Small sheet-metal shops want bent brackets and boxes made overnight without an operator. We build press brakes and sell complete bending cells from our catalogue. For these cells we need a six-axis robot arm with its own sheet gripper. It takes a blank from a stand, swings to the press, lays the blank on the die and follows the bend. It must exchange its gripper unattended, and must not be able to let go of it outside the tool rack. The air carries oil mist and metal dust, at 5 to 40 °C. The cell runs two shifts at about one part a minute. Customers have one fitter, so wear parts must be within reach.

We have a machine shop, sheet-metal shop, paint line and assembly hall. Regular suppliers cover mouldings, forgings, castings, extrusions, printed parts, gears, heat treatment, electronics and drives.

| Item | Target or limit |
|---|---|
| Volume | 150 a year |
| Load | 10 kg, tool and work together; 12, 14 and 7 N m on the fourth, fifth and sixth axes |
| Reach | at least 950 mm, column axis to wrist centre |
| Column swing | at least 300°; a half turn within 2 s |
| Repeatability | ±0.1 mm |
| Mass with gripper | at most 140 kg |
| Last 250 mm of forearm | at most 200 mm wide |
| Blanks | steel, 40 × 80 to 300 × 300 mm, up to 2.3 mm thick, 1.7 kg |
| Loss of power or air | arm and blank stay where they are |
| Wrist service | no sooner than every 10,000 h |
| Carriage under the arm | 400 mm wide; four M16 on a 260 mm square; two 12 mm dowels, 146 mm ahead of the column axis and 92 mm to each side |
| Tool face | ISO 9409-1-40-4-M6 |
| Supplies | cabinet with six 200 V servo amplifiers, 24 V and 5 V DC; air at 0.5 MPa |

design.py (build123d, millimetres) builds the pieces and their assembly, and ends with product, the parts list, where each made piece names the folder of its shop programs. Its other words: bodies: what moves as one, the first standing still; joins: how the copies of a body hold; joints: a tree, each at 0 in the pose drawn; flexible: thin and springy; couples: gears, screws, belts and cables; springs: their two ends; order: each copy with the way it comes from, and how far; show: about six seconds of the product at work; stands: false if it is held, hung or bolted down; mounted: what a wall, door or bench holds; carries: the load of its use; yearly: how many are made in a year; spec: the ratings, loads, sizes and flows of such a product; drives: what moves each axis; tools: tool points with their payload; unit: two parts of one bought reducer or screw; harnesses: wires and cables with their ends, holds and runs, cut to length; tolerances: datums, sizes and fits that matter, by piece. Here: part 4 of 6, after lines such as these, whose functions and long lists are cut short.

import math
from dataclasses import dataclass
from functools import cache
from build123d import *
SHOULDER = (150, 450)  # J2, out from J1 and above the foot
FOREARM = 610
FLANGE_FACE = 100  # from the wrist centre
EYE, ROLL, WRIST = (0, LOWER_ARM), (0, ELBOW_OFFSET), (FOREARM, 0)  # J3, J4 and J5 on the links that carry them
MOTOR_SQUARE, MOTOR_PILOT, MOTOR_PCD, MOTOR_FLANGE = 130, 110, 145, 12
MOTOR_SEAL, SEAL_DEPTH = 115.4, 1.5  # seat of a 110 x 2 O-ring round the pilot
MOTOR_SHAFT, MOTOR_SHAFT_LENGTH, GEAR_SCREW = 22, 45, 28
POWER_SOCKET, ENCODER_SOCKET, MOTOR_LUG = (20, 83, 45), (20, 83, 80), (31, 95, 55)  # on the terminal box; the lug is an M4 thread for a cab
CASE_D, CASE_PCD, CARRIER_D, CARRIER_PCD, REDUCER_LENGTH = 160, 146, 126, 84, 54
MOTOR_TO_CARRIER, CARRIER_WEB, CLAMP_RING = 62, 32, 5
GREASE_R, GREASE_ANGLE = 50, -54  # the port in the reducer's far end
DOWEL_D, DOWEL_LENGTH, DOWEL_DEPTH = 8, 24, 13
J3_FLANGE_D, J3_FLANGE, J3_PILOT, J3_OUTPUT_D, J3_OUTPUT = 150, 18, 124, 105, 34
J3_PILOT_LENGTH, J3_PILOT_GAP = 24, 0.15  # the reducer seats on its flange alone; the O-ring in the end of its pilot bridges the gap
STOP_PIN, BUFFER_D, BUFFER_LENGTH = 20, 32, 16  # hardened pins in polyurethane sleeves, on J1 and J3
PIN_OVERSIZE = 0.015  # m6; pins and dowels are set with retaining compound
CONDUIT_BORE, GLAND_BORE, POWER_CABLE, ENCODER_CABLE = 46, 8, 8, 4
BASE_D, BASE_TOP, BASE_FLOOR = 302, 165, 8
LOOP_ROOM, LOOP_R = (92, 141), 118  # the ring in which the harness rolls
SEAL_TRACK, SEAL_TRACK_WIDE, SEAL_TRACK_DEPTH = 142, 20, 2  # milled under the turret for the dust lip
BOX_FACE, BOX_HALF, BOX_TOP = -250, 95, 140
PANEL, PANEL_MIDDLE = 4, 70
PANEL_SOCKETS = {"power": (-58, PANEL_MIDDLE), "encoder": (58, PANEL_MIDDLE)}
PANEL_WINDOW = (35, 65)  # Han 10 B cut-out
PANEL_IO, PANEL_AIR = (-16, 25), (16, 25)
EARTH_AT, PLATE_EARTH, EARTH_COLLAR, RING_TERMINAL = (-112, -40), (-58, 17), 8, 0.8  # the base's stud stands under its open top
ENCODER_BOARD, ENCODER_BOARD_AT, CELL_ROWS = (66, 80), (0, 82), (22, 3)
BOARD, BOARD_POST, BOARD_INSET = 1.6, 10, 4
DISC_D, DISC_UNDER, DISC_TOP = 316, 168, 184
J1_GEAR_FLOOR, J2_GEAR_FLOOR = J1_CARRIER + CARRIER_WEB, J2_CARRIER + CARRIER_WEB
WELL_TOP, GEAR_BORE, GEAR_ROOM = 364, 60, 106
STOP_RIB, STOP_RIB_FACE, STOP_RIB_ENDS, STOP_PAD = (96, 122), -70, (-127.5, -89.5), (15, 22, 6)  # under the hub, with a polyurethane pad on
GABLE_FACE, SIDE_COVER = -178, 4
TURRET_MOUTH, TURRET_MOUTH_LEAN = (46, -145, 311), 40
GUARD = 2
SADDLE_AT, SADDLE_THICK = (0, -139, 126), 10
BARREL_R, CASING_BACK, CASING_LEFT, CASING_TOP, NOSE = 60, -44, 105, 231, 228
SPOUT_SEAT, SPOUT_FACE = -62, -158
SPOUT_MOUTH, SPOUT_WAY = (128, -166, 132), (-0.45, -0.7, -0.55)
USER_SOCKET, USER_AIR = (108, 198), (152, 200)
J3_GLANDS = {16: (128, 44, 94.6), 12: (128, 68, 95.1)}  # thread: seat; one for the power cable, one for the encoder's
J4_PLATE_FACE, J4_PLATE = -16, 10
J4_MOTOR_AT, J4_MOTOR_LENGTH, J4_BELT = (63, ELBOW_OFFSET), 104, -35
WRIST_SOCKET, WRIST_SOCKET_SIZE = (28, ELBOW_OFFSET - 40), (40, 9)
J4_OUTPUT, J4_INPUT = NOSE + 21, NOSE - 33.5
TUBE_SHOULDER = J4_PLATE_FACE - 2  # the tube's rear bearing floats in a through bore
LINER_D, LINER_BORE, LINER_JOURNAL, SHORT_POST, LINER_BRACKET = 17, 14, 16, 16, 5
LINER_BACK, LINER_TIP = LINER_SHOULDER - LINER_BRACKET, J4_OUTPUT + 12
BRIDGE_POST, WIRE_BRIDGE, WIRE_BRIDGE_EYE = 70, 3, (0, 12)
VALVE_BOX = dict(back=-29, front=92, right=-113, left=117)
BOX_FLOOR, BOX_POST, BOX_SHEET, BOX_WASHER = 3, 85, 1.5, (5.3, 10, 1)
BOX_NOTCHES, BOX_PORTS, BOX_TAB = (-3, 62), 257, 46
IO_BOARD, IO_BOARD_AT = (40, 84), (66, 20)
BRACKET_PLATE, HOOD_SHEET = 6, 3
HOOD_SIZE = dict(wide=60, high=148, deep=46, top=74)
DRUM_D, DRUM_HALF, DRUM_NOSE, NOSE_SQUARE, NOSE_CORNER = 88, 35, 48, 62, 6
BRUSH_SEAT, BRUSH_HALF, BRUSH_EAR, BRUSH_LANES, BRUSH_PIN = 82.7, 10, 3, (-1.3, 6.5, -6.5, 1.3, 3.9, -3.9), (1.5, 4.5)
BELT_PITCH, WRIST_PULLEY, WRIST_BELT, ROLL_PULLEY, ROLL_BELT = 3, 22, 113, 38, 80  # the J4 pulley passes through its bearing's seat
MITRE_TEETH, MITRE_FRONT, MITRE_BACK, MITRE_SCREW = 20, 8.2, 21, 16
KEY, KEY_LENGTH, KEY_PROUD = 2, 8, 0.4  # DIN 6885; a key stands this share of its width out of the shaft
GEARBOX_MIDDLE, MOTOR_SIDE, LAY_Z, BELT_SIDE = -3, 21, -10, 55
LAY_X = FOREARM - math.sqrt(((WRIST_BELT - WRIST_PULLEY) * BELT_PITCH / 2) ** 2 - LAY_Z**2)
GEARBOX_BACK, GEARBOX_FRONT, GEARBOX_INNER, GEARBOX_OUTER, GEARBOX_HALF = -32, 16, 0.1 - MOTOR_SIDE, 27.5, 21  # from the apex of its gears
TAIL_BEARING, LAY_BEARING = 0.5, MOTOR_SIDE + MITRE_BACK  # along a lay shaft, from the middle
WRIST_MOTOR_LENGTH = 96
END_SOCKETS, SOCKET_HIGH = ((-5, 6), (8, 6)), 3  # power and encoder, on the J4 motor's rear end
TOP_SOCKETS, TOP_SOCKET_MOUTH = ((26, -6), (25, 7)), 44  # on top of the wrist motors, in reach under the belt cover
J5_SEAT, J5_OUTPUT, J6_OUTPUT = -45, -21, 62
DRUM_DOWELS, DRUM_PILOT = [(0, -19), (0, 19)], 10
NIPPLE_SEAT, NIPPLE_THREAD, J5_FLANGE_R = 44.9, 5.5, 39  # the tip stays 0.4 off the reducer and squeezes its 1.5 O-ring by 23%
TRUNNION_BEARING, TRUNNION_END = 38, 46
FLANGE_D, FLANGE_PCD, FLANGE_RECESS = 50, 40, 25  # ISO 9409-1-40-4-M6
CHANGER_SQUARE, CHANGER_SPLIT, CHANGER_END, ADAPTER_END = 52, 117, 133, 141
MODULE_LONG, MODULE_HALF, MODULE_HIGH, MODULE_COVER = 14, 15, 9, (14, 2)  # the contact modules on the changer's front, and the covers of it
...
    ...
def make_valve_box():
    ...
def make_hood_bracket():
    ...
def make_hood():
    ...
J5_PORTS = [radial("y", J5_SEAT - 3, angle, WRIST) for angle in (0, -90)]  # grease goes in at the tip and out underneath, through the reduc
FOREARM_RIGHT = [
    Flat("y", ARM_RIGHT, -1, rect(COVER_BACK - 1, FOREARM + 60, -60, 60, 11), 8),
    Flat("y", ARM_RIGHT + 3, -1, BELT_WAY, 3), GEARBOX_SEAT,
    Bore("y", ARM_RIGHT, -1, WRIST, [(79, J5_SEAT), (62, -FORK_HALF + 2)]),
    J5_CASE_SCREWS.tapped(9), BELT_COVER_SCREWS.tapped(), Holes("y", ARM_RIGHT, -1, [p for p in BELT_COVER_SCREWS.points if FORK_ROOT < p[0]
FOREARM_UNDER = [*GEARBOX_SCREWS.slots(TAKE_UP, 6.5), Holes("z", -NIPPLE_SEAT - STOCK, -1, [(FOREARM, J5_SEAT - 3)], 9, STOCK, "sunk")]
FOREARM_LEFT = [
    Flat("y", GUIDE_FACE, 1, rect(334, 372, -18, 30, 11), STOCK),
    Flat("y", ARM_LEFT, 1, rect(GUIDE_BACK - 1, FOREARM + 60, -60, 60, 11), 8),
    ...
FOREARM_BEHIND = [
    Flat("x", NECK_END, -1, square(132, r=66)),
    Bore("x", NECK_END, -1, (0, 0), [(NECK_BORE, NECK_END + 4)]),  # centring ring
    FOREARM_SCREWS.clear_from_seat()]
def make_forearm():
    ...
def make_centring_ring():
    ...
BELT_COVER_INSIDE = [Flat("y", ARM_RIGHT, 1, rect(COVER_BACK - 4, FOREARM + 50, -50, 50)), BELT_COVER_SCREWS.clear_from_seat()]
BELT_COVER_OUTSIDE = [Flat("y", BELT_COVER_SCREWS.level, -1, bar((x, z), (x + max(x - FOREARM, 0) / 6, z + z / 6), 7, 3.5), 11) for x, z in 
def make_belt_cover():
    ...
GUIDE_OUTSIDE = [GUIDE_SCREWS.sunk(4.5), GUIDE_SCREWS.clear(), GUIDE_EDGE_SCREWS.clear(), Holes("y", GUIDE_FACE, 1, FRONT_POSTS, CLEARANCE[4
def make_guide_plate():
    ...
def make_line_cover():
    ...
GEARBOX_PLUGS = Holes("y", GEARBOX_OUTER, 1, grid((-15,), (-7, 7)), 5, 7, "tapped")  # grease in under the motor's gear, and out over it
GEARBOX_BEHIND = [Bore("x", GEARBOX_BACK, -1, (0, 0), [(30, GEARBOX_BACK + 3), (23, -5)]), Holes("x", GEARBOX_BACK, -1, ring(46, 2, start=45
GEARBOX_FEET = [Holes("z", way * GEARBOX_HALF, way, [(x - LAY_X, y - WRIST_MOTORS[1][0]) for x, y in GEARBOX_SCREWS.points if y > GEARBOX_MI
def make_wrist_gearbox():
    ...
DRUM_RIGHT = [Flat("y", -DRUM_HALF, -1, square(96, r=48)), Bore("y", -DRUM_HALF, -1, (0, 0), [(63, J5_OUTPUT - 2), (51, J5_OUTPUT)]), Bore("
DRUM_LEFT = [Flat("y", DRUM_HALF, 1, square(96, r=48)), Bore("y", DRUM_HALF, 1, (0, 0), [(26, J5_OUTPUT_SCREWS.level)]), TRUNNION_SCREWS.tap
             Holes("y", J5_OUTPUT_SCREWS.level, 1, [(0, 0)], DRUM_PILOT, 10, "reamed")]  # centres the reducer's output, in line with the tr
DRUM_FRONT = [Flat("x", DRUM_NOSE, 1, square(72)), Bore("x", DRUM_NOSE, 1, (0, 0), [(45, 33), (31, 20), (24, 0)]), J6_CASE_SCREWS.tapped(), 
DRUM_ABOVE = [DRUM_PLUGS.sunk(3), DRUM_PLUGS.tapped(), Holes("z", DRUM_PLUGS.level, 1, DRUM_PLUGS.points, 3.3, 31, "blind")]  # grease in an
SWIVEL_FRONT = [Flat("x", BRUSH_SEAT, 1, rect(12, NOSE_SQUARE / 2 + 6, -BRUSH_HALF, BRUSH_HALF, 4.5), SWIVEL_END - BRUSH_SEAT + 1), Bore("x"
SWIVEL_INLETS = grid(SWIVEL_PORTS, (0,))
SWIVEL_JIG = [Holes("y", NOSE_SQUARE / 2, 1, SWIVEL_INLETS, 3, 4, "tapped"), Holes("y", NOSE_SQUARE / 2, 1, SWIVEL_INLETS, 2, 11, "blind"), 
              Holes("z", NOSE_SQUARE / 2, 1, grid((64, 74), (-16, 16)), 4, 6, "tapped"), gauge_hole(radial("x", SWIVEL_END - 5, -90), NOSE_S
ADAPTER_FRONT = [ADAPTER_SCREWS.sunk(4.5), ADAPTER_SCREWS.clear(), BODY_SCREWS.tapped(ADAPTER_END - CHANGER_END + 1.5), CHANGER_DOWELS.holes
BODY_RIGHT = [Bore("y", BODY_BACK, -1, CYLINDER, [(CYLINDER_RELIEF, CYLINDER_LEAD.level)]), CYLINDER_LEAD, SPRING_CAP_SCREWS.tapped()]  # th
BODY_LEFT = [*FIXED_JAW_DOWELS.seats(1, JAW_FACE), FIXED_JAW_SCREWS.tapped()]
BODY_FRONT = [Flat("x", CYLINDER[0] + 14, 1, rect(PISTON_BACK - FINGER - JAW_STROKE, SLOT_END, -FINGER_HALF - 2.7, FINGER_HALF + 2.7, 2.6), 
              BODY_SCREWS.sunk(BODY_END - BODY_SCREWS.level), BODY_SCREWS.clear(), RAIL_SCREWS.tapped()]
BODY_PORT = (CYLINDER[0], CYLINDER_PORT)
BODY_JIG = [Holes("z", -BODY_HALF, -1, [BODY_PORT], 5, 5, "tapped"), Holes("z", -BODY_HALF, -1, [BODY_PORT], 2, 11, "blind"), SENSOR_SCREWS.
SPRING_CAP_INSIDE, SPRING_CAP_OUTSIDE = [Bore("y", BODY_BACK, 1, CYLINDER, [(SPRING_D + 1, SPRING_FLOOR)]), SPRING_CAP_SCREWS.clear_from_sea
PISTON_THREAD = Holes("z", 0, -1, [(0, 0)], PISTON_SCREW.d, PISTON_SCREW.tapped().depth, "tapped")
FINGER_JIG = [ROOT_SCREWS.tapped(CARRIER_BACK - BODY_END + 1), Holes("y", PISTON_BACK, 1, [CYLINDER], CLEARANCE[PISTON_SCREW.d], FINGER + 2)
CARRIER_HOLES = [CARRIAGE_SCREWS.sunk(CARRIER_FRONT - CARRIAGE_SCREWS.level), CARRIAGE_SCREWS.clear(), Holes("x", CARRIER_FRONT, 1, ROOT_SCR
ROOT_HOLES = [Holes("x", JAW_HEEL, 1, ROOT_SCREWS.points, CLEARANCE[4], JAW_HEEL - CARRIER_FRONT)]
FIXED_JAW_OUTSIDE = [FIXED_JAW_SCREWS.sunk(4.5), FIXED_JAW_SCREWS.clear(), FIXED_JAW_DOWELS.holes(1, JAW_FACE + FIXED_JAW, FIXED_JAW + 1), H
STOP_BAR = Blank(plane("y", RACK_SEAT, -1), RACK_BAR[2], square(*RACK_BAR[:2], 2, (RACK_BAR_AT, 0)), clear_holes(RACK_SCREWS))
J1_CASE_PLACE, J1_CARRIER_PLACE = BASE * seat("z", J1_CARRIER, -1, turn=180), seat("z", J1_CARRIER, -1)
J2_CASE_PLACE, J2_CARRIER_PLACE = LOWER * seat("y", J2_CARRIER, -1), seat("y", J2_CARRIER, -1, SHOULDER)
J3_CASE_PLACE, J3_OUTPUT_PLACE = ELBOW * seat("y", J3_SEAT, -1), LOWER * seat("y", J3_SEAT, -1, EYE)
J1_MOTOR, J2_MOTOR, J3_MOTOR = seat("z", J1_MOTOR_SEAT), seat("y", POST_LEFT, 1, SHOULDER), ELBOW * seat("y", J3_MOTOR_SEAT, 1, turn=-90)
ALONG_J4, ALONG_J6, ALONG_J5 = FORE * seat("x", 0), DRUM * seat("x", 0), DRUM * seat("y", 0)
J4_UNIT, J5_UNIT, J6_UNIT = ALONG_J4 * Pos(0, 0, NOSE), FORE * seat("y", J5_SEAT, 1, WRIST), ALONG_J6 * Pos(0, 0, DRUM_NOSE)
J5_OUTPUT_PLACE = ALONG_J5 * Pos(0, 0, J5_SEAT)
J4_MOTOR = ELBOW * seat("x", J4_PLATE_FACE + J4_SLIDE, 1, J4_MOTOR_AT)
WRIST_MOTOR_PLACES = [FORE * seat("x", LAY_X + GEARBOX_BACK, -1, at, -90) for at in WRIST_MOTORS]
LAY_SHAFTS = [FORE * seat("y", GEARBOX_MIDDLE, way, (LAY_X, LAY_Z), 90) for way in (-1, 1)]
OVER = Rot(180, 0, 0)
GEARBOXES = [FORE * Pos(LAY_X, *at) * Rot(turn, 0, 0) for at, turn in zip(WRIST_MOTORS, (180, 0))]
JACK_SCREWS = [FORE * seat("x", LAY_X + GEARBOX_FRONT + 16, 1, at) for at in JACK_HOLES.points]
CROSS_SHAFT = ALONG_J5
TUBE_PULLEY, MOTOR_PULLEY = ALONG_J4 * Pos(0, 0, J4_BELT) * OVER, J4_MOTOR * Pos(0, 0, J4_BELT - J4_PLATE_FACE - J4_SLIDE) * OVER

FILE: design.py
GEAR_SCREWS = [p * seat("y", MOTOR_SHAFT / 2 + 6, 1, (0, -GEAR_SCREW)) for p in (J1_MOTOR, J2_MOTOR, J3_MOTOR)]
WRIST_BELTS = [FORE * Plane((LAY_X, y, LAY_Z), x_dir=(FOREARM - LAY_X, 0, -LAY_Z), z_dir=(0, 1, 0)).location for y in (RIGHT_BELT, LEFT_BELT)]
SMALL_BEARINGS = [*(p * Pos(0, 0, LAY_BEARING) for p in LAY_SHAFTS), *(CROSS_SHAFT * Pos(0, 0, z) for z in (MITRE_BACK, TRUNNION_END - 5))]
TUBE_BEARING, FORK_BEARING = ALONG_J4 * Pos(0, 0, TUBE_SHOULDER - 7), ALONG_J5 * Pos(0, 0, TRUNNION_BEARING)
TAIL_BEARINGS = [p * Pos(0, 0, TAIL_BEARING) for p in LAY_SHAFTS]
STOPS = [BASE * J1_STOP.places[0], LOWER * J3_STOP.places[0]]
STOP_PADS = [radial("y", STOP_RIB_FACE + STOP_PAD[1] / 2 + 2, angle, SHOULDER) * Pos(0, 0, STOP_RIB[0] + STOP_PAD[0] / 2 + 2) * Rot(turn, 0, 0) for angle, turn in zip(STOP_RIB_ENDS, (90, -90))]
REDUCER_DOWELS = [frame * p * Pos(0, 0, -DOWEL_DEPTH) * Rot(0, 0, turn) for frame, holes, turn in ((TURRET, J1_DOWELS, 90), (TURRET, J2_DOWELS, 90), (LOWER, J3_DOWELS, -60)) for p in holes.places]
GREASE_PLUGS = [frame * way[0].places[0] * Pos(0, 0, -1) for frame, way in ((BASE, J1_INLET), (TURRET, J1_OUTLET), (TURRET, J2_OUTLET), (ELBOW, J3_OUTLET))]
J5_NIPPLE, J5_RELIEF = [FORE * port * Pos(0, 0, NIPPLE_SEAT) for port in J5_PORTS]
MAIN_RINGS = [p * Pos(0, 0, z) for p, z in ((J1_CASE_PLACE, REDUCER_LENGTH - 0.75), (J2_CASE_PLACE, REDUCER_LENGTH - 0.75))]
CARRIER_RINGS = [J1_CARRIER_PLACE * Pos(0, 0, 0.75), J2_CARRIER_PLACE * Pos(0, 0, 0.75), J3_CASE_PLACE * Pos(0, 0, (SEAL_DEPTH - J3_PILOT_GAP) / 2 - J3_PILOT_LENGTH)]
LOOP_CLIPS = [BASE * seat("z", BASE_FLOOR, 1, polar(LOOP_R, BASE_CLIP_ANGLE), BASE_CLIP_ANGLE + 90), seat("z", DISC_UNDER, -1, polar(LOOP_R, TURRET_CLIP_ANGLE), 90 - TURRET_CLIP_ANGLE)]
BRANCH_CLIP_PLACE = BRANCH_CLIP_SCREW.places[0] * Rot(0, 0, 90) * Pos(0, -clip_reach(BRANCH_CLIP), -CLIP_BAND)
HOSE_CLIPS = [s.places[0] * Rot(0, 0, turn) * Pos(0, -clip_reach(HOSE_CLIP), -CLIP_BAND) for s, turn in ((CASING_CLIP_SCREW, -90), (ROOT_CLIP_SCREW, 180), (GUIDE_CLIP_SCREW, 180))]
PANEL_PLACES = {name: BASE * seat("x", BOX_FACE - PANEL, -1, at) for name, at in {**PANEL_SOCKETS, "io": PANEL_IO, "air": PANEL_AIR}.items()}
EARTH_STUD, PLATE_STUD = BASE * seat("z", BASE_FLOOR, 1, EARTH_AT), BASE * seat("x", BOX_FACE, 1, PLATE_EARTH)
USER_SOCKET_PLACE, USER_AIR_PLACE = ELBOW * seat("y", SPOUT_FACE, -1, USER_SOCKET), ELBOW * seat("y", SPOUT_FACE, -1, USER_AIR, 115)
BOOTED_PLUG = USER_SOCKET_PLACE * Rot(0, 0, 12)
BOX_GLAND, BOX_UNION = [ELBOW * seat("y", VALVE_BOX["right"] + 3, -1, (x, BOX_PORTS)) for x in BOX_NOTCHES]
TIE_MOUNT_PLACE = TIE_MOUNT_SCREW.places[0] * Rot(0, 0, -55) * Pos(0, 0, -TIE_MOUNT_FLOOR)
J3_GLAND, ENCODER_GLAND = [ELBOW * seat("z", at[2], -1, at) for at in J3_GLANDS.values()]
WRIST_SOCKET_PLACE = ELBOW * seat("x", J4_PLATE_FACE - J4_PLATE, -1, WRIST_SOCKET)
CUFFS = [Plane(TURRET_MOUTH, z_dir=TURRET_WAY).location * Pos(0, 0, -5), ELBOW * Plane(SPOUT_MOUTH, z_dir=SPOUT_WAY).location * Pos(0, 0, 2), LOWER * Pos(SADDLE_AT)]
LINER_BUSHES = [ALONG_J4 * Pos(0, 0, LINER_BACK) * OVER, FORE * seat("x", WIRE_BRIDGE_SCREWS.level, 1, WIRE_BRIDGE_EYE)]
JAW_SENSOR_PLACES = [DRUM * seat("z", BODY_HALF, 1, at) for at in JAW_SENSORS.values()]
SWIVEL_FITTINGS = [DRUM * seat("y", NOSE_SQUARE / 2, 1, at) for at in SWIVEL_INLETS]
TOOL_ELBOWS, ELBOW_MOUTH = [DRUM * seat("z", -CHANGER_SQUARE / 2, -1, CHANGER_PORT, -10), DRUM * seat("z", -BODY_HALF, -1, BODY_PORT, 130)], (13, 0, 8)
MODULES = [DRUM * seat("z", CHANGER_SQUARE / 2, 1, (x, 0)) for x in MODULE_MIDDLES]
MODULE_COVERS = [DRUM * seat("y", -CHANGER_SQUARE / 2, -1, (x, 0)) for x in MODULE_MIDDLES]
PISTON_PLACE, SEAT_PLACE = DRUM * seat("y", PISTON_BACK, 1, CYLINDER), DRUM * seat("y", PISTON_BACK - FINGER, -1, CYLINDER)
RAILS, CARRIAGES = [[DRUM * seat("x", BODY_END, 1, (y, side * RAIL_SIDE)) for side in (-1, 1)] for y in (RAIL_MIDDLE, CARRIAGE_AT)]
MANIFOLD_TOP, MANIFOLD_PORTS, MANIFOLD_SIDES, SILENCERS = FLOOR_TOP + 48, (6, 24), (-18, 38), (-3, 23)
VALVES = {"OPEN": -8, "UNLOCK": 10, "PERMIT": 28}  # the changer's air passes the last two in series


# ---------------------------------------------------------------- bought

def hexagon(across):
    return ring(across / math.cos(math.pi / 6), 6)


@cache
def make_screw(button, d, length):
    head, key = (BUTTON_HEAD if button else CAP_HEAD)[d]
    high = 0.55 * d if button else d
    crown = [(head / 2, 0.15 * high), (0.36 * head, high, 0.4 * d)] if button else [(head / 2, 0.9 * high), (head / 2 - 0.1 * d, high)]
    with BuildPart() as screw:
        add(turned("z", [(0, -length), (0.4 * d, -length), (d / 2, 0.1 * d - length), (d / 2, 0), (head / 2, 0), *crown, (0, high)]))
        add(slab("z", high, 0.45 * high, hexagon(key)), mode=CUT)
    return screw.part


def make_set_screw(d, length):
    with BuildPart() as screw:
        add(turned("z", [(0, -length), (0.38 * d, -length), (d / 2, 0.12 * d - length), (d / 2, 0), (0, 0)]))
        add(slab("z", 0, -d / 2, hexagon(d / 2)), mode=CUT)
    return screw.part


def make_ring(bore, d, wide):
    with BuildPart() as part:
        add(tube(0, wide, bore, d) if bore else disc("z", 0, wide, d))
    return part.part


def make_pin(d, length):
    with BuildPart() as pin:
        add(disc("z", 0, length, d + PIN_OVERSIZE))
        chamfer(pin.edges().filter_by(GeomType.CIRCLE), d / 20)
    return pin.part


def make_diamond_pin():
    """The half in the reducer is ground 0.03 under its hole and relieved along x, toward the pilot, so that it bears only round the joint."""
    with BuildPart() as pin:
        add([make_pin(DOWEL_D, DOWEL_DEPTH), disc("z", DOWEL_DEPTH, DOWEL_LENGTH, DOWEL_D - 0.03, edge=0.4)])
        add([slab("z", DOWEL_DEPTH, DOWEL_LENGTH, [(side * 0.8, -DOWEL_D / 2), (side * 3.2, 0), (side * 0.8, DOWEL_D / 2), (side * DOWEL_D, DOWEL_D / 2), (side * DOWEL_D, -DOWEL_D / 2)]) for side in (1, -1)], mode=CUT)
    return pin.part


def make_stop_pad():
    with BuildPart() as pad:
        add(slab("z", 0, STOP_PAD[2], square(STOP_PAD[1], STOP_PAD[0], 2), edge=1.5))
    return pad.part


def make_outer_ring(bore, d, wide):
    """With the balls and the seals, which lie back from the faces."""
    with BuildPart() as part:
        add([tube(0, wide, 0.55 * d + 0.45 * bore, d), tube(0.3, wide - 0.3, bore + 0.06, d - 1)])
    return part.part


def make_o_ring(bore, cord):
    with BuildPart() as seal:
        Torus((bore + cord) / 2, cord / 2)
    return seal.part


def make_standoff(d, length, stud, across):
    with BuildPart() as post:
        add(slab("z", 0, length, hexagon(across)))
        add(disc("z", 0, -stud or 2.5 * d, d), mode=Mode.ADD if stud else CUT)
        add(disc("z", length, length - 2.5 * d, d), mode=CUT)
    return post.part


def make_earth_stud():
    with BuildPart() as stud:
        add([slab("z", 0, EARTH_COLLAR, hexagon(10)), disc("z", -7, EARTH_COLLAR + 8, 5)])
    return stud.part


def make_nut(d):
    across, high = NUT[d]
    with BuildPart() as nut:
        add(slab("z", 0, high, hexagon(across)))
        Hole(d / 2)
    return nut.part


def make_clip(d, holes=(0,)):
    """P-clip: the bundle runs along x, the screws stand on +y."""
    r, half = d / 2 + CLIP_BAND, max(holes) + 5
    with BuildPart() as clip:
        add([disc("x", -half, half, 2 * r, (0, r)), slab("z", 0, CLIP_BAND, [(-half, 1), (half, 1), (half, clip_reach(d) + 4, 4), (-half, clip_reach(d) + 4, 4)])])
        add([disc("x", -half - 1, half + 1, d, (0, r)), *(disc("z", -1, 3, 4.5, (x, clip_reach(d))) for x in holes)], mode=CUT)
    return clip.part


def make_tie_mount():
    """The bundle runs along x, over the screw."""
    with BuildPart() as mount:
        add(slab("z", 0, TIE_MOUNT, square(10, 16, 1.5)))
        add([slab("z", TIE_MOUNT_FLOOR, TIE_MOUNT, square(12, 9)), slab("z", TIE_MOUNT_FLOOR + 1, TIE_MOUNT - 1.5, square(5.5, 18)), disc("z", 0, TIE_MOUNT, 4.5)], mode=CUT)
    return mount.part


def make_dust_lip():
    """Its foot lies on the base's rim and keeps the loop liner down; its lip leans outward against the turret."""
    r, top = LOOP_ROOM[1], DISC_UNDER + SEAL_TRACK_DEPTH + 0.4
    with BuildPart() as lip:
        add(turned("z", [(r - 1, BASE_TOP), (r + 5.5, BASE_TOP), (r + 5.5, BASE_TOP + 1.5), (r + 2.5, BASE_TOP + 1.5), (r + 6, top), (r + 4.8, top), (r, BASE_TOP + 1.5), (r - 1, BASE_TOP + 1.5)]))
    return lip.part


def make_main_motor(stack, brake, length):
    """Stator, brake and encoder housings, and the terminal box."""
    with BuildPart() as motor:
        add([disc("z", 0, -6, MOTOR_PILOT, edge=1), slab("z", 0, MOTOR_FLANGE, octagon(MOTOR_SQUARE, 14)), slab("z", MOTOR_FLANGE, stack, octagon(MOTOR_SQUARE - 2, 36))])
        add([disc("z", stack, brake, 120, edge=4), disc("z", brake, length, 78, edge=8)])
        add([Rot(0, 0, 15 * k) * slab("z", stack + 14, brake, rect(57, 62, -3, 3)) for k in range(24)], mode=CUT)
        add(slab("y", 60, MOTOR_LUG[1], rect(POWER_SOCKET[0], 42, 30, 92, 4), edge=3))
        add([disc("z", brake, brake + 3, 7, p, edge=1) for p in ring(94, 4, start=45)])  # screws of the brake housing
        add([disc("y", -60, -MOTOR_SQUARE / 2 - 1.5, 9, (x, 70), edge=1) for x in (-22, 22)])  # screw plugs
        add(disc("y", MOTOR_LUG[1], MOTOR_LUG[1] - 8, 4, MOTOR_LUG[::2]), mode=CUT)
        add([disc("z", -7, stack, MOTOR_SHAFT + 0.1), disc("z", 16, stack - 6, 62), *(disc("z", 0, MOTOR_FLANGE, 9, p) for p in ring(MOTOR_PCD, 4, start=45))], mode=CUT)
    return motor.part


def make_main_rotor(stack):
    with BuildPart() as rotor:
        add([disc("z", -MOTOR_SHAFT_LENGTH, stack - 0.1, MOTOR_SHAFT), disc("z", 16.1, stack - 6.1, 61)])
        add(slab("x", 8, MOTOR_SHAFT / 2 + 2.5, rect(-3, 3, 3 - MOTOR_SHAFT_LENGTH, -14, 3)))  # key 6 x 6
    return rotor.part


def make_small_motor(side, pilot, pcd, hole, flange, length, shaft, sockets):
    with BuildPart() as motor:
        add([disc("z", 0, -2.5, pilot), slab("z", 0, flange, square(side, r=2)), slab("z", flange, length, square(side, r=3), edge=2)])
        add([cut for p in ring(pcd, 4, start=45) for cut in (disc("z", 0, flange, hole, p), disc("z", flange, length, 2.2 * hole, p))], mode=CUT)
        add(sockets)
        add([disc("z", -3, 0.6 * length, shaft + 0.1), disc("z", 10, 0.5 * length, side / 2)], mode=CUT)
    return motor.part


def make_j4_motor():
    return make_small_motor(60, 50, 70, 5.5, 7, J4_MOTOR_LENGTH, 14, [slab("z", J4_MOTOR_LENGTH, J4_MOTOR_LENGTH + SOCKET_HIGH, square(*size, at=at)) for size, at in zip(((12, 9), (11, 6)), END_SOCKETS)])


def make_wrist_motor():
    return make_small_motor(40, 30, 46, 4.5, 5, WRIST_MOTOR_LENGTH, 8, slab("x", 19, 31, rect(-13, 13, TOP_SOCKET_MOUTH - 14, TOP_SOCKET_MOUTH, 1)))


def make_small_rotor(side, length, shaft, out, *shaft_end):
    with BuildPart() as rotor:
        add([disc("z", -out, 0.6 * length - 0.1, shaft), disc("z", 10.1, 0.5 * length - 0.1, side / 2 - 0.6), *shaft_end])
    return rotor.part


def make_j4_rotor():
    return make_small_rotor(60, J4_MOTOR_LENGTH, 14, 30, shaft_key(14, -21, 5, 16))


def make_wrist_rotor():
    """The shoulder on its shaft sets the mitre gear's mounting distance."""
    return make_small_rotor(40, WRIST_MOTOR_LENGTH, 8, 24, shaft_key(8, GEARBOX_BACK + MITRE_SCREW), disc("z", -3, GEARBOX_BACK + MITRE_BACK, 10))


def make_key():
    with BuildPart() as key:
        with BuildSketch():
            SlotOverall(KEY_LENGTH, KEY)
        extrude(amount=KEY)
    return key.part


def spur(teeth, module, at=(0, 0)):
    r = teeth * module / 2
    return [polar(r + h * module, 360 * (k + part) / teeth, at) for k in range(teeth) for part, h in ((-0.32, -1.25), (-0.12, 1), (0.12, 1), (0.32, -1.25))]


def make_input_gear(reach):
    """In the motor's frame: a keyed sleeve on the shaft, a stem, and the sun gear of the first stage."""
    with BuildPart() as gear:
        add([disc("z", -8, -52, 36), disc("z", -52, 9 - reach, 14), slab("z", 9 - reach, -reach, spur(12, 1.5))])
        add([disc("z", -8, -MOTOR_SHAFT_LENGTH, MOTOR_SHAFT), slab("z", -8, -MOTOR_SHAFT_LENGTH, rect(0, MOTOR_SHAFT / 2 + 2.8, -3, 3)), disc("y", 0, 19, 5, (0, -GEAR_SCREW))], mode=CUT)
    return gear.part


def make_cycloid_case():
    """Pin ring with the outer races of the main bearings; z = 0 is the carrier's face."""
    # The unit is sold with this end open, and the link closes its grease room
    r = CARRIER_D / 2 + 0.05
    with BuildPart() as case:
        add(turned("z", [(r, 8), (CASE_D / 2, 8), (CASE_D / 2, REDUCER_LENGTH - 1), (CASE_D / 2 - 1, REDUCER_LENGTH), (0, REDUCER_LENGTH), (0, REDUCER_LENGTH - 1), (r, REDUCER_LENGTH - 1), (r, 44), (r - 6, 38), (r - 6, 22), (r, 16)]))
        add([tube(REDUCER_LENGTH - 1.5, REDUCER_LENGTH, 129.2, 134.8), disc("z", REDUCER_LENGTH - 1, REDUCER_LENGTH, 6, polar(GREASE_R, GREASE_ANGLE)), *J1_CASE_SCREWS.within(J1_CASE_PLACE, J1_CASE_SCREWS.tapped())], mode=CUT)
    return case.part


def make_cycloid_carrier():
    r = CARRIER_D / 2
    with BuildPart() as carrier:
        add(turned("z", [(11, -6), (GEAR_BORE / 2 - 0.5, -6), (GEAR_BORE / 2, -5.5), (GEAR_BORE / 2, 0), (r - 0.5, 0), (r, 0.5), (r, 15.95), (r - 6, 21.95), (r - 6, 38.05), (r, 44.05), (r, 52), (r - 5, 52), (r - 5, 43), (11, 43)]))
        add([slab("z", 43, 52, spur(28, 1.5, p)) for p in ring(67.4, 2)])  # planet gears on the crankshafts
        add([tube(0, 1.5, 111.2, 116.8), *J2_CARRIER_SCREWS.within(J2_CARRIER_PLACE, J2_CARRIER_SCREWS.tapped())], mode=CUT)
        add([disc("z", 0, DOWEL_DEPTH, DOWEL_D + PIN_OVERSIZE, p) for p in J1_DOWELS.points], mode=CUT)
    return carrier.part


def make_elbow_cycloid_case():
    r, pilot, tip = J3_OUTPUT_D / 2 + 0.05, J3_PILOT / 2, -J3_PILOT_LENGTH
    with BuildPart() as case:
        add(turned("z", [(r, tip), (pilot - 1, tip), (pilot, tip + 1), (pilot, 0), (J3_FLANGE_D / 2, 0), (J3_FLANGE_D / 2, J3_FLANGE), (pilot, J3_FLANGE), (pilot, 29), (r, 29), (r, 20), (r - 5, 15), (r - 5, -7), (r, -12)]))
        add([tube(tip, tip + SEAL_DEPTH, 111.2, 116.8), *J3_CASE_SCREWS.within(J3_CASE_PLACE, J3_CASE_SCREWS.clear())], mode=CUT)
    return case.part


def make_elbow_cycloid_output():
    r = J3_OUTPUT_D / 2
    with BuildPart() as output:
        add(turned("z", [(19, -20), (r, -20), (r, -12.05), (r - 5, -7.05), (r - 5, 15.05), (r, 20.05), (r, J3_OUTPUT - 0.5), (r - 0.5, J3_OUTPUT), (11, J3_OUTPUT), (11, -6), (19, -6)]))
        add([tube(J3_OUTPUT - 1.5, J3_OUTPUT, 91.2, 96.8), *J3_OUTPUT_SCREWS.within(J3_OUTPUT_PLACE, J3_OUTPUT_SCREWS.tapped())], mode=CUT)
        add(J3_OUTPUT_SCREWS.within(J3_OUTPUT_PLACE, Holes("y", J3_DOWELS.level, -1, J3_DOWELS.points, DOWEL_D + PIN_OVERSIZE, DOWEL_DEPTH)), mode=CUT)
        add(slab("z", J3_OUTPUT, J3_OUTPUT - 4, rect(-14, 14, -43, 43, 14)), mode=CUT)  # grease room over the planet gears
    return output.part


def make_j4_reducer_housing():
    with BuildPart() as case:
        add(turned("z", [(17.55, -27.5), (44, -27.5), (45, -26.5), (45, 0), (57.5, 0), (57.5, 9), (45, 9), (45, 18), (38.05, 18), (38.05, 13), (41, 10), (38.05, 7), (38.05, 2), (17.55, 2)]))
        add(J4_CASE_SCREWS.within(J4_UNIT, J4_CASE_SCREWS.clear()), mode=CUT)
    return case.part


def make_j4_reducer_output():
    with BuildPart() as output:
        add(turned("z", [(18, 2.3), (38, 2.3), (38, 7.05), (40.95, 10), (38, 12.95), (38, J4_OUTPUT - NOSE), (18, J4_OUTPUT - NOSE)]))
        add(NECK_SCREWS.within(J4_UNIT, NECK_SCREWS.tapped()), mode=CUT)
    return output.part


def make_j4_reducer_input():
    with BuildPart() as shaft:
        add(turned("z", [(14.5, J4_INPUT - NOSE), (21, J4_INPUT - NOSE), (21, -27.6), (17.5, -27.6), (17.5, 20), (14.5, 20)]))
        add([disc("z", J4_INPUT - NOSE, J4_INPUT - NOSE + 5, 3, p) for p in ring(35.5, 6)], mode=CUT)
    return shaft.part


def make_j5_reducer_housing():
    with BuildPart() as case:
        add(turned("z", [(4.05, -6), (J5_FLANGE_R, -6), (J5_FLANGE_R, 0), (31, 0), (31, 21), (25.05, 21), (25.05, 18), (27, 16), (25.05, 14), (25.05, 9), (20, 9), (20, 1), (4.05, 1)]))
        add(J5_CASE_SCREWS.within(J5_UNIT, J5_CASE_SCREWS.clear()), mode=CUT)
        for port in J5_PORTS:  # grease ways from the rim, where a seal lies, to the wave generator's room
            add([J5_UNIT.inverse() * FORE * port * way for way in (disc("z", J5_FLANGE_R - PORT_SEAL_DEPTH, J5_FLANGE_R + 1, 5.2), disc("z", 19, J5_FLANGE_R, 2), disc("x", -1, 10, 3, (0, 20)))], mode=CUT)
    return case.part


def make_j5_reducer_output():
    with BuildPart() as output:
        add(turned("z", [(0, 9.1), (25, 9.1), (25, 14.05), (26.95, 16), (25, 17.95), (25, J5_OUTPUT - J5_SEAT), (0, J5_OUTPUT - J5_SEAT)]))
        add(disc("z", J5_OUTPUT - J5_SEAT, J5_OUTPUT - J5_SEAT + 4, DRUM_PILOT, edge=0.5))
        add([hole for holes in (J5_OUTPUT_SCREWS.tapped(), Holes("y", J5_OUTPUT, 1, DRUM_DOWELS, 4, 5)) for hole in J5_OUTPUT_SCREWS.within(J5_OUTPUT_PLACE, holes)], mode=CUT)
    return output.part


def make_j6_reducer_housing():
    with BuildPart() as case:
        add(turned("z", [(4.05, -26), (15, -26), (15, -14), (22.5, -14), (22.5, 0), (28.98, 0), (28.98, 6), (22.5, 6), (22.5, 10), (18.05, 10), (18.05, 8), (20, 6), (18.05, 4), (18.05, 0), (16, 0), (16, -8), (4.05, -8)]))
        add(J6_CASE_SCREWS.within(J6_UNIT, J6_CASE_SCREWS.clear()), mode=CUT)
    return case.part

def make_j6_reducer_output():
    with BuildPart() as output:
        add(turned("z", [(0, 0.1), (18, 0.1), (18, 4.05), (19.95, 6), (18, 7.95), (18, J6_OUTPUT - DRUM_NOSE), (0, J6_OUTPUT - DRUM_NOSE)]))
        add(J6_OUTPUT_SCREWS.within(J6_UNIT, J6_OUTPUT_SCREWS.tapped()), mode=CUT)
    return output.part


def make_wave_generator(d, low, tip, key, shoulder):
    with BuildPart() as generator:
        add([disc("z", low + 0.1, low + 7.9, d), disc("z", tip, low + 1, 8), shaft_key(8, key), disc("z", shoulder, shoulder + 0.7, 10)])
    return generator.part


def hub_keyway(bore, key):
    return slab("z", -30, 30, rect(0, bore / 2 + key * KEY_PROUD + 0.2, -key / 2, key / 2))


def make_mitre_gear():
    """Module 1; the apex of the pitch cone is the origin, and the hub lies toward -z."""
    r, inner = MITRE_TEETH / 2, 0.7
    cone = lambda h, f=1: (f * (r + h / math.sqrt(2)), f * (h / math.sqrt(2) - r))
    flank = [(-1.5, 0.92), (-0.6, 0.86), (0, 0.72), (1, 0.3)]
    tooth = Solid.make_loft([Wire.make_polygon([(cone(h, f)[0], f * w, cone(h, f)[1]) for h, w in flank + [(h, -w) for h, w in flank[::-1]]]) for f in (0.995, inner + 0.005)], True)
    with BuildPart() as gear:
        add(turned("z", [(4, -MITRE_BACK), (5.2, -MITRE_BACK), (5.2, 1 - MITRE_BACK), (8, 1 - MITRE_BACK), (8, -12), cone(-1.25), cone(-1.25, inner), cone(-2.5, inner), (4, cone(-2.5, inner)[1])]))
        add([Rot(0, 0, 360 * (k + 0.25) / MITRE_TEETH) * tooth for k in range(MITRE_TEETH)])
        add([disc("x", 0, 9, 3, (0, -MITRE_SCREW)), hub_keyway(8, KEY)], mode=CUT)
    return gear.part


def pitch_radius(teeth):
    return teeth * BELT_PITCH / (2 * math.pi)


def make_pulley(teeth, bore, belt, nose_d, nose, flanged=False, key=KEY):
    """HTD 3M; z = 0 is the middle of the belt, the nose bears on the shaft's bearing, and keyway and set screw stand on +x."""
    r, half = pitch_radius(teeth) - 0.38, belt / 2 + 0.6
    with BuildPart() as pulley:
        add(slab("z", -half, half, [polar(r - h, 360 * (k + part) / teeth) for k in range(teeth) for part, h in ((-0.34, 0), (-0.2, 1.25), (0.2, 1.25), (0.34, 0))]))
        add([disc("z", -half, -nose, nose_d), *(disc("z", side * half, side * (half + 1), 2 * r + 4) for side in (1, -1) if flanged)])
        add([disc("z", -nose, half + 1, bore), disc("x", 0, r + 1, 3), hub_keyway(bore, key)], mode=CUT)
    return pulley.part


def make_belt(teeth, pulley, wide):
    """Round two like pulleys, the first at the origin and the second on +x; teeth show on the free spans."""
    r, span = pitch_radius(pulley), (teeth - pulley) * BELT_PITCH / 2
    land = r - 0.38
    with BuildPart() as belt:
        with BuildSketch(Plane.XY.offset(-wide / 2)):
            with Locations((span / 2, 0)):
                SlotCenterToCenter(span, 2 * r + 1.6)
                SlotCenterToCenter(span, 2 * land, mode=CUT)
                with GridLocations(BELT_PITCH, 2 * land - 0.8, int(span / BELT_PITCH) - 5, 2):
                    Rectangle(1.6, 1.4)
        extrude(amount=wide)
    return belt.part


def make_panel_socket():
    """Han 10 B bulkhead housing with its crimp insert and latch pins; z = 0 is the panel's outer face."""
    with BuildPart() as socket:
        add([slab("z", 0, 4, square(43, 93, 4)), slab("z", 4, 29, square(43, 73, 6)), slab("z", 0, -12, square(PANEL_WINDOW[0] - 1, PANEL_WINDOW[1] - 1, 2))])
        add([disc("x", -26, 26, 5, (y, 18)) for y in (-20, 20)])
        add([slab("z", 29, 14, square(36, 66, 3)), *(disc("z", 0, 4, 4.5, c) for c in square(32, 83))], mode=CUT)
    return socket.part


def make_wrist_socket():
    with BuildPart() as socket:
        add([slab("z", 0, 3, square(WRIST_SOCKET_SIZE[0] + 17, 13, 2)), slab("z", 0, -J4_PLATE - 2, square(*WRIST_SOCKET_SIZE, 1))])
        add([disc("z", 0, 3, CLEARANCE[3], at) for at in ring(WRIST_SOCKET_SIZE[0] + 10, 2)], mode=CUT)
    return socket.part


def make_bulkhead(thread, inside, across, d, outside, bore):
    """A socket, air union or gland: thread toward -z, hexagon and body toward +z."""
    with BuildPart() as part:
        add([disc("z", 0, -inside, thread), slab("z", 0, 3, hexagon(across)), disc("z", 3, outside, d, edge=0.5)])
        add(disc("z", -inside, outside, bore), mode=CUT)
    return part.part


def make_signal_socket():
    with BuildPart() as socket:
        add(make_bulkhead(16, 10, 19, 15, 12, 5))
        add(disc("z", 4, 12, 12), mode=CUT)  # M12 x 1, IEC 61076-2-101
    return socket.part


def make_conduit_cuff():
    with BuildPart() as cuff:
        add(tube(-8, 8, 40, CONDUIT_BORE + 1.6))
    return cuff.part


def make_liner_bush():
    with BuildPart() as bush:
        add([tube(-5, 0, 8, LINER_BORE + 0.6), tube(0, 2, 8, LINER_BORE + 4)])
    return bush.part


def make_neck_bush():
    r = LINER_JOURNAL / 2 + 0.03
    with BuildPart() as bush:
        add(turned("z", [(r + 0.5, -1), (12, -1), (12, 0), (NECK_BUSH_D / 2 + 0.02, 0), (NECK_BUSH_D / 2 + 0.02, 8), (r, 8), (r, -0.5)]))
    return bush.part


def make_mouth_bush():
    with BuildPart() as bush:
        add(turned("z", [(6.2, -8), (LINER_BORE / 2 + 0.02, -8), (LINER_BORE / 2 + 0.02, 0), (10, 0), (10, 2, 0.8), (6.2, 2, 2.8)]))
    return bush.part


def make_panel_nut(thread, across):
    with BuildPart() as nut:
        add(slab("z", 0, -3, hexagon(across)))
        Hole(thread / 2)
    return nut.part


def make_booted_plug():
    with BuildPart() as plug:
        add([disc("z", 4, 12, 12), disc("z", 12, 24, 20), turned("y", [(0, -24), (19, -24, 14), (19, 12, 20), (9, 28), (9, 36), (0, 36)], (0, 32))])
    return plug.part


def make_air_elbow():
    with BuildPart() as elbow:
        add([disc("z", 0, -10, 12), slab("z", 0, 5, hexagon(17)), disc("z", 5, 40, 14, edge=4), disc("x", 0, 22, 13, (0, 32))])
        add([disc("z", -10, 34, 4), disc("x", 0, 22, 3.8, (0, 32))], mode=CUT)
    return elbow.part


def make_valve_manifold():
    """Three 3/2 valves on a base, with push-in ports on both sides and two silencers behind."""
    z = FLOOR_TOP + 12
    with BuildPart() as manifold:
        add([slab("z", FLOOR_TOP, FLOOR_TOP + 22, rect(-22, 33, *MANIFOLD_SIDES, 2)), slab("z", FLOOR_TOP, FLOOR_TOP + 4, rect(30, 43, *MANIFOLD_SIDES, 2))])
        add([slab("z", FLOOR_TOP + 22, MANIFOLD_TOP, rect(-20, 31, y - 8, y + 8, 2), edge=1) for y in VALVES.values()])
        add([disc("x", -22, -46, 12, (y, z + 2), edge=3) for y in SILENCERS])
        add([*(disc("z", FLOOR_TOP, FLOOR_TOP + 4, CLEARANCE[3], p) for p in MANIFOLD_SCREWS.points), *(disc("y", *MANIFOLD_SIDES, 2.5, (x, z)) for x in MANIFOLD_PORTS)], mode=CUT)
    return manifold.part


def make_pressure_switch():
    wall = HOOD_SIZE["wide"] - HOOD_SHEET
    with BuildPart() as switch:
        add(slab("y", wall, wall - 28, square(30, r=2, at=(-22, -100)), edge=1))
        machine([SWITCH_SCREWS.tapped()])
    return switch.part


def make_spring_pin():
    """At its working length, 0.5 short of free; z = 0 is the tip, and the solder cup lies behind."""
    d, length = BRUSH_PIN
    with BuildPart() as pin:
        add(turned("z", [(0, 0), (0.5, 0, 0.4), (0.5, 1), (d / 2 + 0.01, 1), (d / 2 + 0.01, length - 1), (0.5, length - 1), (0.5, length), (0, length)]))
    return pin.part


def changer_plate(start, end, n):
    """One half of the changer, with the threads of its two module seats and a flute on both sides of each."""
    half = CHANGER_SQUARE / 2
    with BuildPart() as plate:
        add(slab("x", start, end, octagon(CHANGER_SQUARE, 4)))
        add([disc("x", start, end, 5, at) for at in grid((-half - 0.8, half + 0.8), (-12, 12)) + grid((-18, 18), (-half - 0.8, half + 0.8))], mode=CUT)
        machine([MODULE_SCREWS[n].tapped(), COVER_SCREWS[n].tapped()])
    return plate.part


def make_changer_master():
    with BuildPart() as master:
        add([changer_plate(FLANGE_FACE, CHANGER_SPLIT, 0), disc("x", FLANGE_FACE - 4, FLANGE_FACE, FLANGE_RECESS), disc("x", CHANGER_SPLIT, CHANGER_SPLIT + 11, 22, edge=2)])
        machine([CHANGER_SCREWS.sunk(7), CHANGER_SCREWS.clear(), Holes("x", FLANGE_FACE, -1, ring(2 * FLANGE_PORT, 2), 2.5, CHANGER_SPLIT - FLANGE_FACE)])
        add(slab("x", FLANGE_FACE, FLANGE_FACE + 7, square(6, 7, 3, FLANGE_DOWEL)), mode=CUT)  # the spigot centres it; the dowel stands in a radial slot
    return master.part


def make_changer_tool_plate():
    with BuildPart() as plate:
        add(changer_plate(CHANGER_SPLIT, CHANGER_END, 1))
        machine([*CHANGER_DOWELS.seats(1, CHANGER_END), Holes("x", CHANGER_SPLIT, -1, [(0, 0)], 22, 12), Holes("x", CHANGER_END, 1, CHANGER_SCREWS.points, 11, 16), ADAPTER_SCREWS.tapped(), Holes("z", -CHANGER_SQUARE / 2, -1, [CHANGER_PORT], 5, 5)])
    return plate.part


def make_contact_module():
    """The two halves meet at the changer's split; the master's holds the switch that reads the locking piston."""
    with BuildPart() as module:
        add(slab("z", 0, MODULE_HIGH, square(MODULE_LONG, 2 * MODULE_HALF, 1.5), edge=0.8))
        add([cut for _, y in MODULE_SCREWS[0].points for cut in (disc("z", 0, MODULE_HIGH, CLEARANCE[3], (0, y)), disc("z", MODULE_SCREWS[0].grip, MODULE_HIGH, 6, (0, y)))], mode=CUT)
    return module.part


def make_module_cover():
    with BuildPart() as cover:
        add(slab("z", 0, MODULE_COVER[1], square(MODULE_LONG, MODULE_COVER[0], 1)))
        add([disc("z", 0, MODULE_COVER[1], CLEARANCE[3], (x - MODULE_MIDDLES[0], 0)) for x, _ in COVER_SCREWS[0].points], mode=CUT)
    return cover.part


def make_small_elbow():
    reach, _, high = ELBOW_MOUTH
    with BuildPart() as elbow:
        add([disc("z", 0, -4, 5), slab("z", 0, 3, hexagon(7)), disc("z", 3, high + 3.5, 7, edge=2), disc("x", 0, reach, 7.6, (0, high), edge=0.6)])
        add([disc("z", -4, high + 1, 2), disc("x", 0, reach, 2.2, (0, high))], mode=CUT)
    return elbow.part


def rail_section(long, play=0):
    half = [(4.5 + play, -play), (4.5 + play, 2.9), (3.7 + play, 3.8), (3.7 + play, 4.4), (4.5 + play, 5.2), (4.5 + play, RAIL_HIGH + play)]
    return slab("x", -long / 2, long / 2, half + [(-y, z) for y, z in half[::-1]])


def make_rail():
    with BuildPart() as rail:
        add(Pos(JAW_FACE - RAIL_LENGTH / 2 - RAIL_MIDDLE, 0) * rail_section(RAIL_LENGTH))
        with Locations((0, 0, RAIL_HIGH)), GridLocations(RAIL_PITCH, 1, 3, 1):
            CounterBoreHole(1.75, 3, RAIL_SINK)
    return rail.part


def make_carriage():
    """Steel block between two end caps."""
    high = CARRIER_BACK - BODY_END
    with BuildPart() as carriage:
        add([slab("z", 2, high, square(CARRIAGE_LENGTH - 2 * CARRIAGE_CAP, 20)), slab("z", 2, high - 0.4, square(CARRIAGE_LENGTH, 19.4))])
        add([rail_section(CARRIAGE_LENGTH + 2, 0.04), *(disc("z", high, high - 3, 3, c[:2]) for c in square(*CARRIAGE_HOLES))], mode=CUT)
    return carriage.part


def make_jaw_spring():
    """As it sits, with both ends closed and ground."""
    long, r, closed = SPRING_SEAT - SPRING_FLOOR, (SPRING_D - SPRING_WIRE) / 2, SPRING_WIRE + 0.2
    rise = lambda turn: closed * turn + (long - closed * SPRING_COILS) * min(max((turn - 1.1) / (SPRING_COILS - 2.2), 0), 1)
    turns = [SPRING_COILS * k / 124 for k in range(125)]
    with BuildPart() as spring:
        with BuildLine() as coil:
            Spline(*((*polar(r, 360 * turn), rise(turn)) for turn in turns))
        with BuildSketch(Plane(coil.line @ 0, z_dir=coil.line % 0)):
            Circle(SPRING_WIRE / 2)
        sweep()
        add([disc("z", 0, -SPRING_WIRE, 2 * SPRING_D), disc("z", long, long + SPRING_WIRE, 2 * SPRING_D)], mode=CUT)
    return spring.part


def make_piston_magnet():
    with BuildPart() as magnet:
        add(tube(0, MAGNET_WIDE, MAGNET_BORE, MAGNET_D))
        chamfer(magnet.edges().filter_by(GeomType.CIRCLE), 0.3)
    return magnet.part


def make_jaw_sensor():
    """Its slotted ear sets the switching point; the lead leaves toward +y, over the origin."""
    reach, thick = SENSOR_EAR
    with BuildPart() as sensor:
        add([slab("z", 0, 5, rect(-3.5, 3.5, 5 - reach, 0, 0.8), edge=0.6), slab("z", 0, thick, rect(-3.5, 3.5, -reach - 5, -2, 0.8))])
        add(slab("z", 0, thick, square(CLEARANCE[3], 6.4, CLEARANCE[3] / 2, (0, -reach))), mode=CUT)
    return sensor.part

# ---------------------------------------------------------------- assembly

def screws(piece):
    return [place * make_screw(s.button, s.d, s.length) for s in SCREWED if s.piece == piece for place in s.places]


def copies(shape, places):
    return [place * shape for place in places]


def sealing_washers(d):
    return [place * make_ring(*BONDED_SEAL[d]) for s in SCREWED if s.washer and s.d == d for place in under(s, s.washer)]


def under(joint, depth):
    return [place * Pos(0, 0, -depth) for place in joint.places]


if __name__ == "__main__":
    assembly = Compound(children=[
        BASE * make_base(),  # Base-1
        BASE * make_connector_plate(),  # Connector plate-1
        BASE * seat("x", BOX_FACE + BOARD_POST, 1, ENCODER_BOARD_AT) * make_encoder_board(),  # Encoder board-1
        *copies(make_panel_socket(), [PANEL_PLACES["power"], PANEL_PLACES["encoder"]]),  # Panel socket
        *copies(make_signal_socket(), [PANEL_PLACES["io"], USER_SOCKET_PLACE]),  # Signal socket
        *copies(make_panel_nut(16, 19), [PANEL_PLACES["io"] * Pos(0, 0, -PANEL), BOX_GLAND * Pos(0, 0, -BOX_FLOOR)]),  # Socket nut
        *copies(make_bulkhead(12, 14, 17, 12, 14, 4), [PANEL_PLACES["air"], BOX_UNION]),  # Air inlet
        *copies(make_panel_nut(12, 17), [PANEL_PLACES["air"] * Pos(0, 0, -PANEL), BOX_UNION * Pos(0, 0, -BOX_FLOOR)]),  # Inlet nut
        *copies(make_standoff(3, BOARD_POST, 3, 5.5), under(ENCODER_BOARD_SCREWS, BOARD + BOARD_POST) + under(IO_BOARD_SCREWS, BOARD + BOARD_POST)),  # Board post
        *copies(make_earth_stud(), [EARTH_STUD, PLATE_STUD]),  # Earth stud
        *copies(make_nut(5), [p * Pos(0, 0, EARTH_COLLAR + rings * RING_TERMINAL) for p, rings in ((EARTH_STUD, 2), (PLATE_STUD, 1))]),  # Earth nut
        *copies(make_clip(LOOP_CLIP, LOOP_CLIP_HOLES), LOOP_CLIPS),  # Loop clip
        BASE * make_loop_liner(),  # Loop liner-1
        BASE * make_loop_mat(),  # Loop mat-1
        BASE * make_dust_lip(),  # Dust lip-1
        *copies(make_pin(STOP_PIN, J1_STOP.depth + BUFFER_LENGTH), [p * Pos(0, 0, -J1_STOP.depth) for p in STOPS]),  # Stop pin
        *copies(make_ring(STOP_PIN - 0.4, BUFFER_D, BUFFER_LENGTH), STOPS),  # Stop buffer
        *copies(make_stop_pad(), STOP_PADS),  # Shoulder buffer
        *copies(make_diamond_pin(), REDUCER_DOWELS),  # Reducer dowel
        *copies(make_clamp_ring(), [seat("z", J1_GEAR_FLOOR), seat("y", J2_GEAR_FLOOR, 1, SHOULDER)]),  # Clamp ring
        *copies(make_set_screw(10, 8), GREASE_PLUGS),  # Grease plug
        *copies(make_cycloid_case(), [J1_CASE_PLACE, J2_CASE_PLACE]),  # Main reducer case
        *copies(make_cycloid_carrier(), [J1_CARRIER_PLACE, J2_CARRIER_PLACE]),  # Main reducer carrier
        *copies(make_input_gear(MOTOR_TO_CARRIER + 52), [J1_MOTOR, J2_MOTOR]),  # Main reducer input gear
        *copies(make_o_ring(130, 2), MAIN_RINGS),  # Case seal
        *copies(make_o_ring(112, 2), CARRIER_RINGS),  # Pilot seal
        *copies(make_o_ring(110, 2), [p * Pos(0, 0, -SEAL_DEPTH / 2) for p in (J1_MOTOR, J2_MOTOR, J3_MOTOR)]),  # Motor seal
        J3_OUTPUT_PLACE * Pos(0, 0, J3_OUTPUT - 0.75) * make_o_ring(92, 2),  # Output seal-1
        *copies(make_main_motor(94, 126, 155), [J1_MOTOR, J3_MOTOR]),  # Main motor
        *copies(make_main_rotor(94), [J1_MOTOR, J3_MOTOR]),  # Main rotor
        J2_MOTOR * make_main_motor(112, 144, 174),  # Shoulder motor-1
        J2_MOTOR * make_main_rotor(112),  # Shoulder rotor-1
        TURRET * make_turret(),  # Turret-1
        TURRET * make_cable_housing(),  # Cable housing-1
        under(BRANCH_CLIP_SCREW, CLIP_BAND + CLIP_POST)[0] * make_standoff(4, CLIP_POST, 6, 7),  # Clip post-1
        TIE_MOUNT_PLACE * make_tie_mount(),  # Tie mount-1
        BRANCH_CLIP_PLACE * make_clip(BRANCH_CLIP),  # Branch clip-1
        TURRET * make_housing_lid(),  # Housing lid-1
        TURRET * make_side_cover(),  # Side cover-1
        under(SIDE_COVER_PLUG, SIDE_COVER)[0] * OVER * make_nut(10),  # Plug nut-1
        TURRET * make_j1_guard(),  # J1 motor guard-1
        TURRET * make_j2_guard(),  # J2 motor guard-1
        LOWER * make_lower_arm(),  # Lower arm-1
        LOWER * make_conduit_saddle(),  # Conduit saddle-1
        *copies(make_clamp_plate(), [LOWER * seat("y", J3_OUTPUT_SCREWS.level, 1, EYE, side) for side in (0, 180)]),  # Clamp plate
        J3_CASE_PLACE * make_elbow_cycloid_case(),  # J3 reducer case-1
        J3_OUTPUT_PLACE * make_elbow_cycloid_output(),  # J3 reducer output-1
        J3_MOTOR * make_input_gear(88),  # J3 reducer input gear-1
        ELBOW * make_elbow_casing(),  # Elbow casing-1
        ELBOW * make_rear_cap(),  # Rear cap-1
        ELBOW * make_spout(),  # Spout-1
        BOOTED_PLUG * make_booted_plug(),  # Booted plug-1
        USER_AIR_PLACE * make_air_elbow(),  # Air elbow-1
        J3_GLAND * make_bulkhead(16, 8, 20, 18, 14, POWER_CABLE),  # Small gland-1
        ENCODER_GLAND * make_bulkhead(12, 8, 15, 14, 14, ENCODER_CABLE),  # Encoder gland-1
        BOX_GLAND * make_bulkhead(16, 8, 20, 18, 14, GLAND_BORE),  # Cable gland-1
        *copies(make_conduit_cuff(), CUFFS),  # Conduit cuff
        *copies(make_liner_bush(), LINER_BUSHES),  # Liner bush
        ALONG_J4 * Pos(0, 0, LINER_TIP) * make_mouth_bush(),  # Mouth bush-1
        ALONG_J4 * Pos(0, 0, J4_OUTPUT) * make_neck_bush(),  # Neck bush-1
        ELBOW * make_liner_bracket(),  # Liner bracket-1
        *copies(make_standoff(4, SHORT_POST, 8, 7), under(LINER_SCREWS, LINER_BRACKET + SHORT_POST)),  # Short post
        FORE * make_wire_bridge(),  # Wire bridge-1
        *copies(make_standoff(4, BRIDGE_POST, 8, 7), under(WIRE_BRIDGE_SCREWS, WIRE_BRIDGE + BRIDGE_POST)),  # Bridge post
        ELBOW * make_j4_motor_plate(),  # J4 motor plate-1
        ELBOW * make_j4_motor_slide(),  # J4 motor slide-1
        WRIST_SOCKET_PLACE * make_wrist_socket(),  # Wrist socket-1
        ELBOW * make_tube_guard(),  # Tube guard-1
        J4_MOTOR * make_j4_motor(),  # J4 motor-1
        J4_MOTOR * make_j4_rotor(),  # J4 rotor-1
        MOTOR_PULLEY * make_pulley(ROLL_PULLEY, 14, 9, 24, 9, True, 5),  # J4 motor pulley-1
        TUBE_PULLEY * make_pulley(ROLL_PULLEY, 25, 9, 28.5, TUBE_SHOULDER - 7 - J4_BELT),  # J4 tube pulley-1
        TUBE_PULLEY * make_belt(ROLL_BELT, ROLL_PULLEY, 9),  # J4 belt-1
        TUBE_BEARING * make_ring(25, 28.8, 7),  # Tube bearing inner-1
        TUBE_BEARING * make_outer_ring(28.8, 37, 7),  # Tube bearing outer-1
        ALONG_J4 * make_drive_tube(),  # Drive tube-1
        ALONG_J4 * make_cable_liner(),  # Cable liner-1
        J4_UNIT * make_j4_reducer_housing(),  # J4 reducer housing-1
        J4_UNIT * make_j4_reducer_output(),  # J4 reducer output-1
        J4_UNIT * make_j4_reducer_input(),  # J4 reducer input-1
        ELBOW * make_box_floor(),  # Box floor-1
        ELBOW * make_valve_box(),  # Valve box-1
        *copies(make_standoff(5, BOX_POST, 0, 8), under(BOX_SCREWS, BOX_SCREWS.grip + BOX_POST)),  # Box post
        *copies(make_ring(*BOX_WASHER), under(BOX_SCREWS, BOX_WASHER[2])),  # Box washer
        ELBOW * make_valve_manifold(),  # Valve manifold-1
        ELBOW * seat("z", FLOOR_TOP + BOARD_POST, 1, IO_BOARD_AT) * make_valve_board(),  # Valve board-1
        ELBOW * make_hood_bracket(),  # Hood bracket-1
        HOOD * make_hood(),  # Hood-1
        *copies(make_nut(5), [p * OVER for p in under(HOOD_SCREWS, HOOD_SCREWS.grip)]),  # Hood nut
        HOOD * make_pressure_switch(),  # Pressure switch-1
        ALONG_J4 * make_neck(),  # Neck-1
        ALONG_J4 * make_centring_ring(),  # Centring ring-1
        FORE * make_forearm(),  # Forearm-1
        FORE * make_belt_cover(),  # Belt cover-1
        FORE * make_guide_plate(),  # Guide plate-1
        FORE * make_line_cover(),  # Line cover-1
        *copies(make_standoff(4, 40, 8, 7), under(LINE_COVER_SCREWS, GUARD + 40)[:2]),  # Rear cover post
        *copies(make_standoff(4, 35, 16, 7), under(LINE_COVER_SCREWS, GUARD + 35)[2:]),  # Front cover post
        *copies(make_clip(HOSE_CLIP), HOSE_CLIPS),  # Hose clip
        J5_NIPPLE * make_bulkhead(6, NIPPLE_THREAD, 7, 6, 10, 1.5),  # Grease nipple-1
        J5_RELIEF * make_bulkhead(6, NIPPLE_THREAD, 7, 6, 5, 1.5),  # Grease relief-1
        *copies(make_wrist_gearbox(), GEARBOXES),  # Wrist gearbox
        *copies(make_set_screw(5, 5), [box * p for box in GEARBOXES for p in GEARBOX_PLUGS.places]),  # Gearbox plug
        *copies(make_set_screw(5, 16), JACK_SCREWS),  # Jack screw
        *copies(make_wrist_motor(), WRIST_MOTOR_PLACES),  # Wrist motor
        *copies(make_wrist_rotor(), WRIST_MOTOR_PLACES),  # Wrist rotor
        *copies(make_lay_shaft(), LAY_SHAFTS),  # Lay shaft
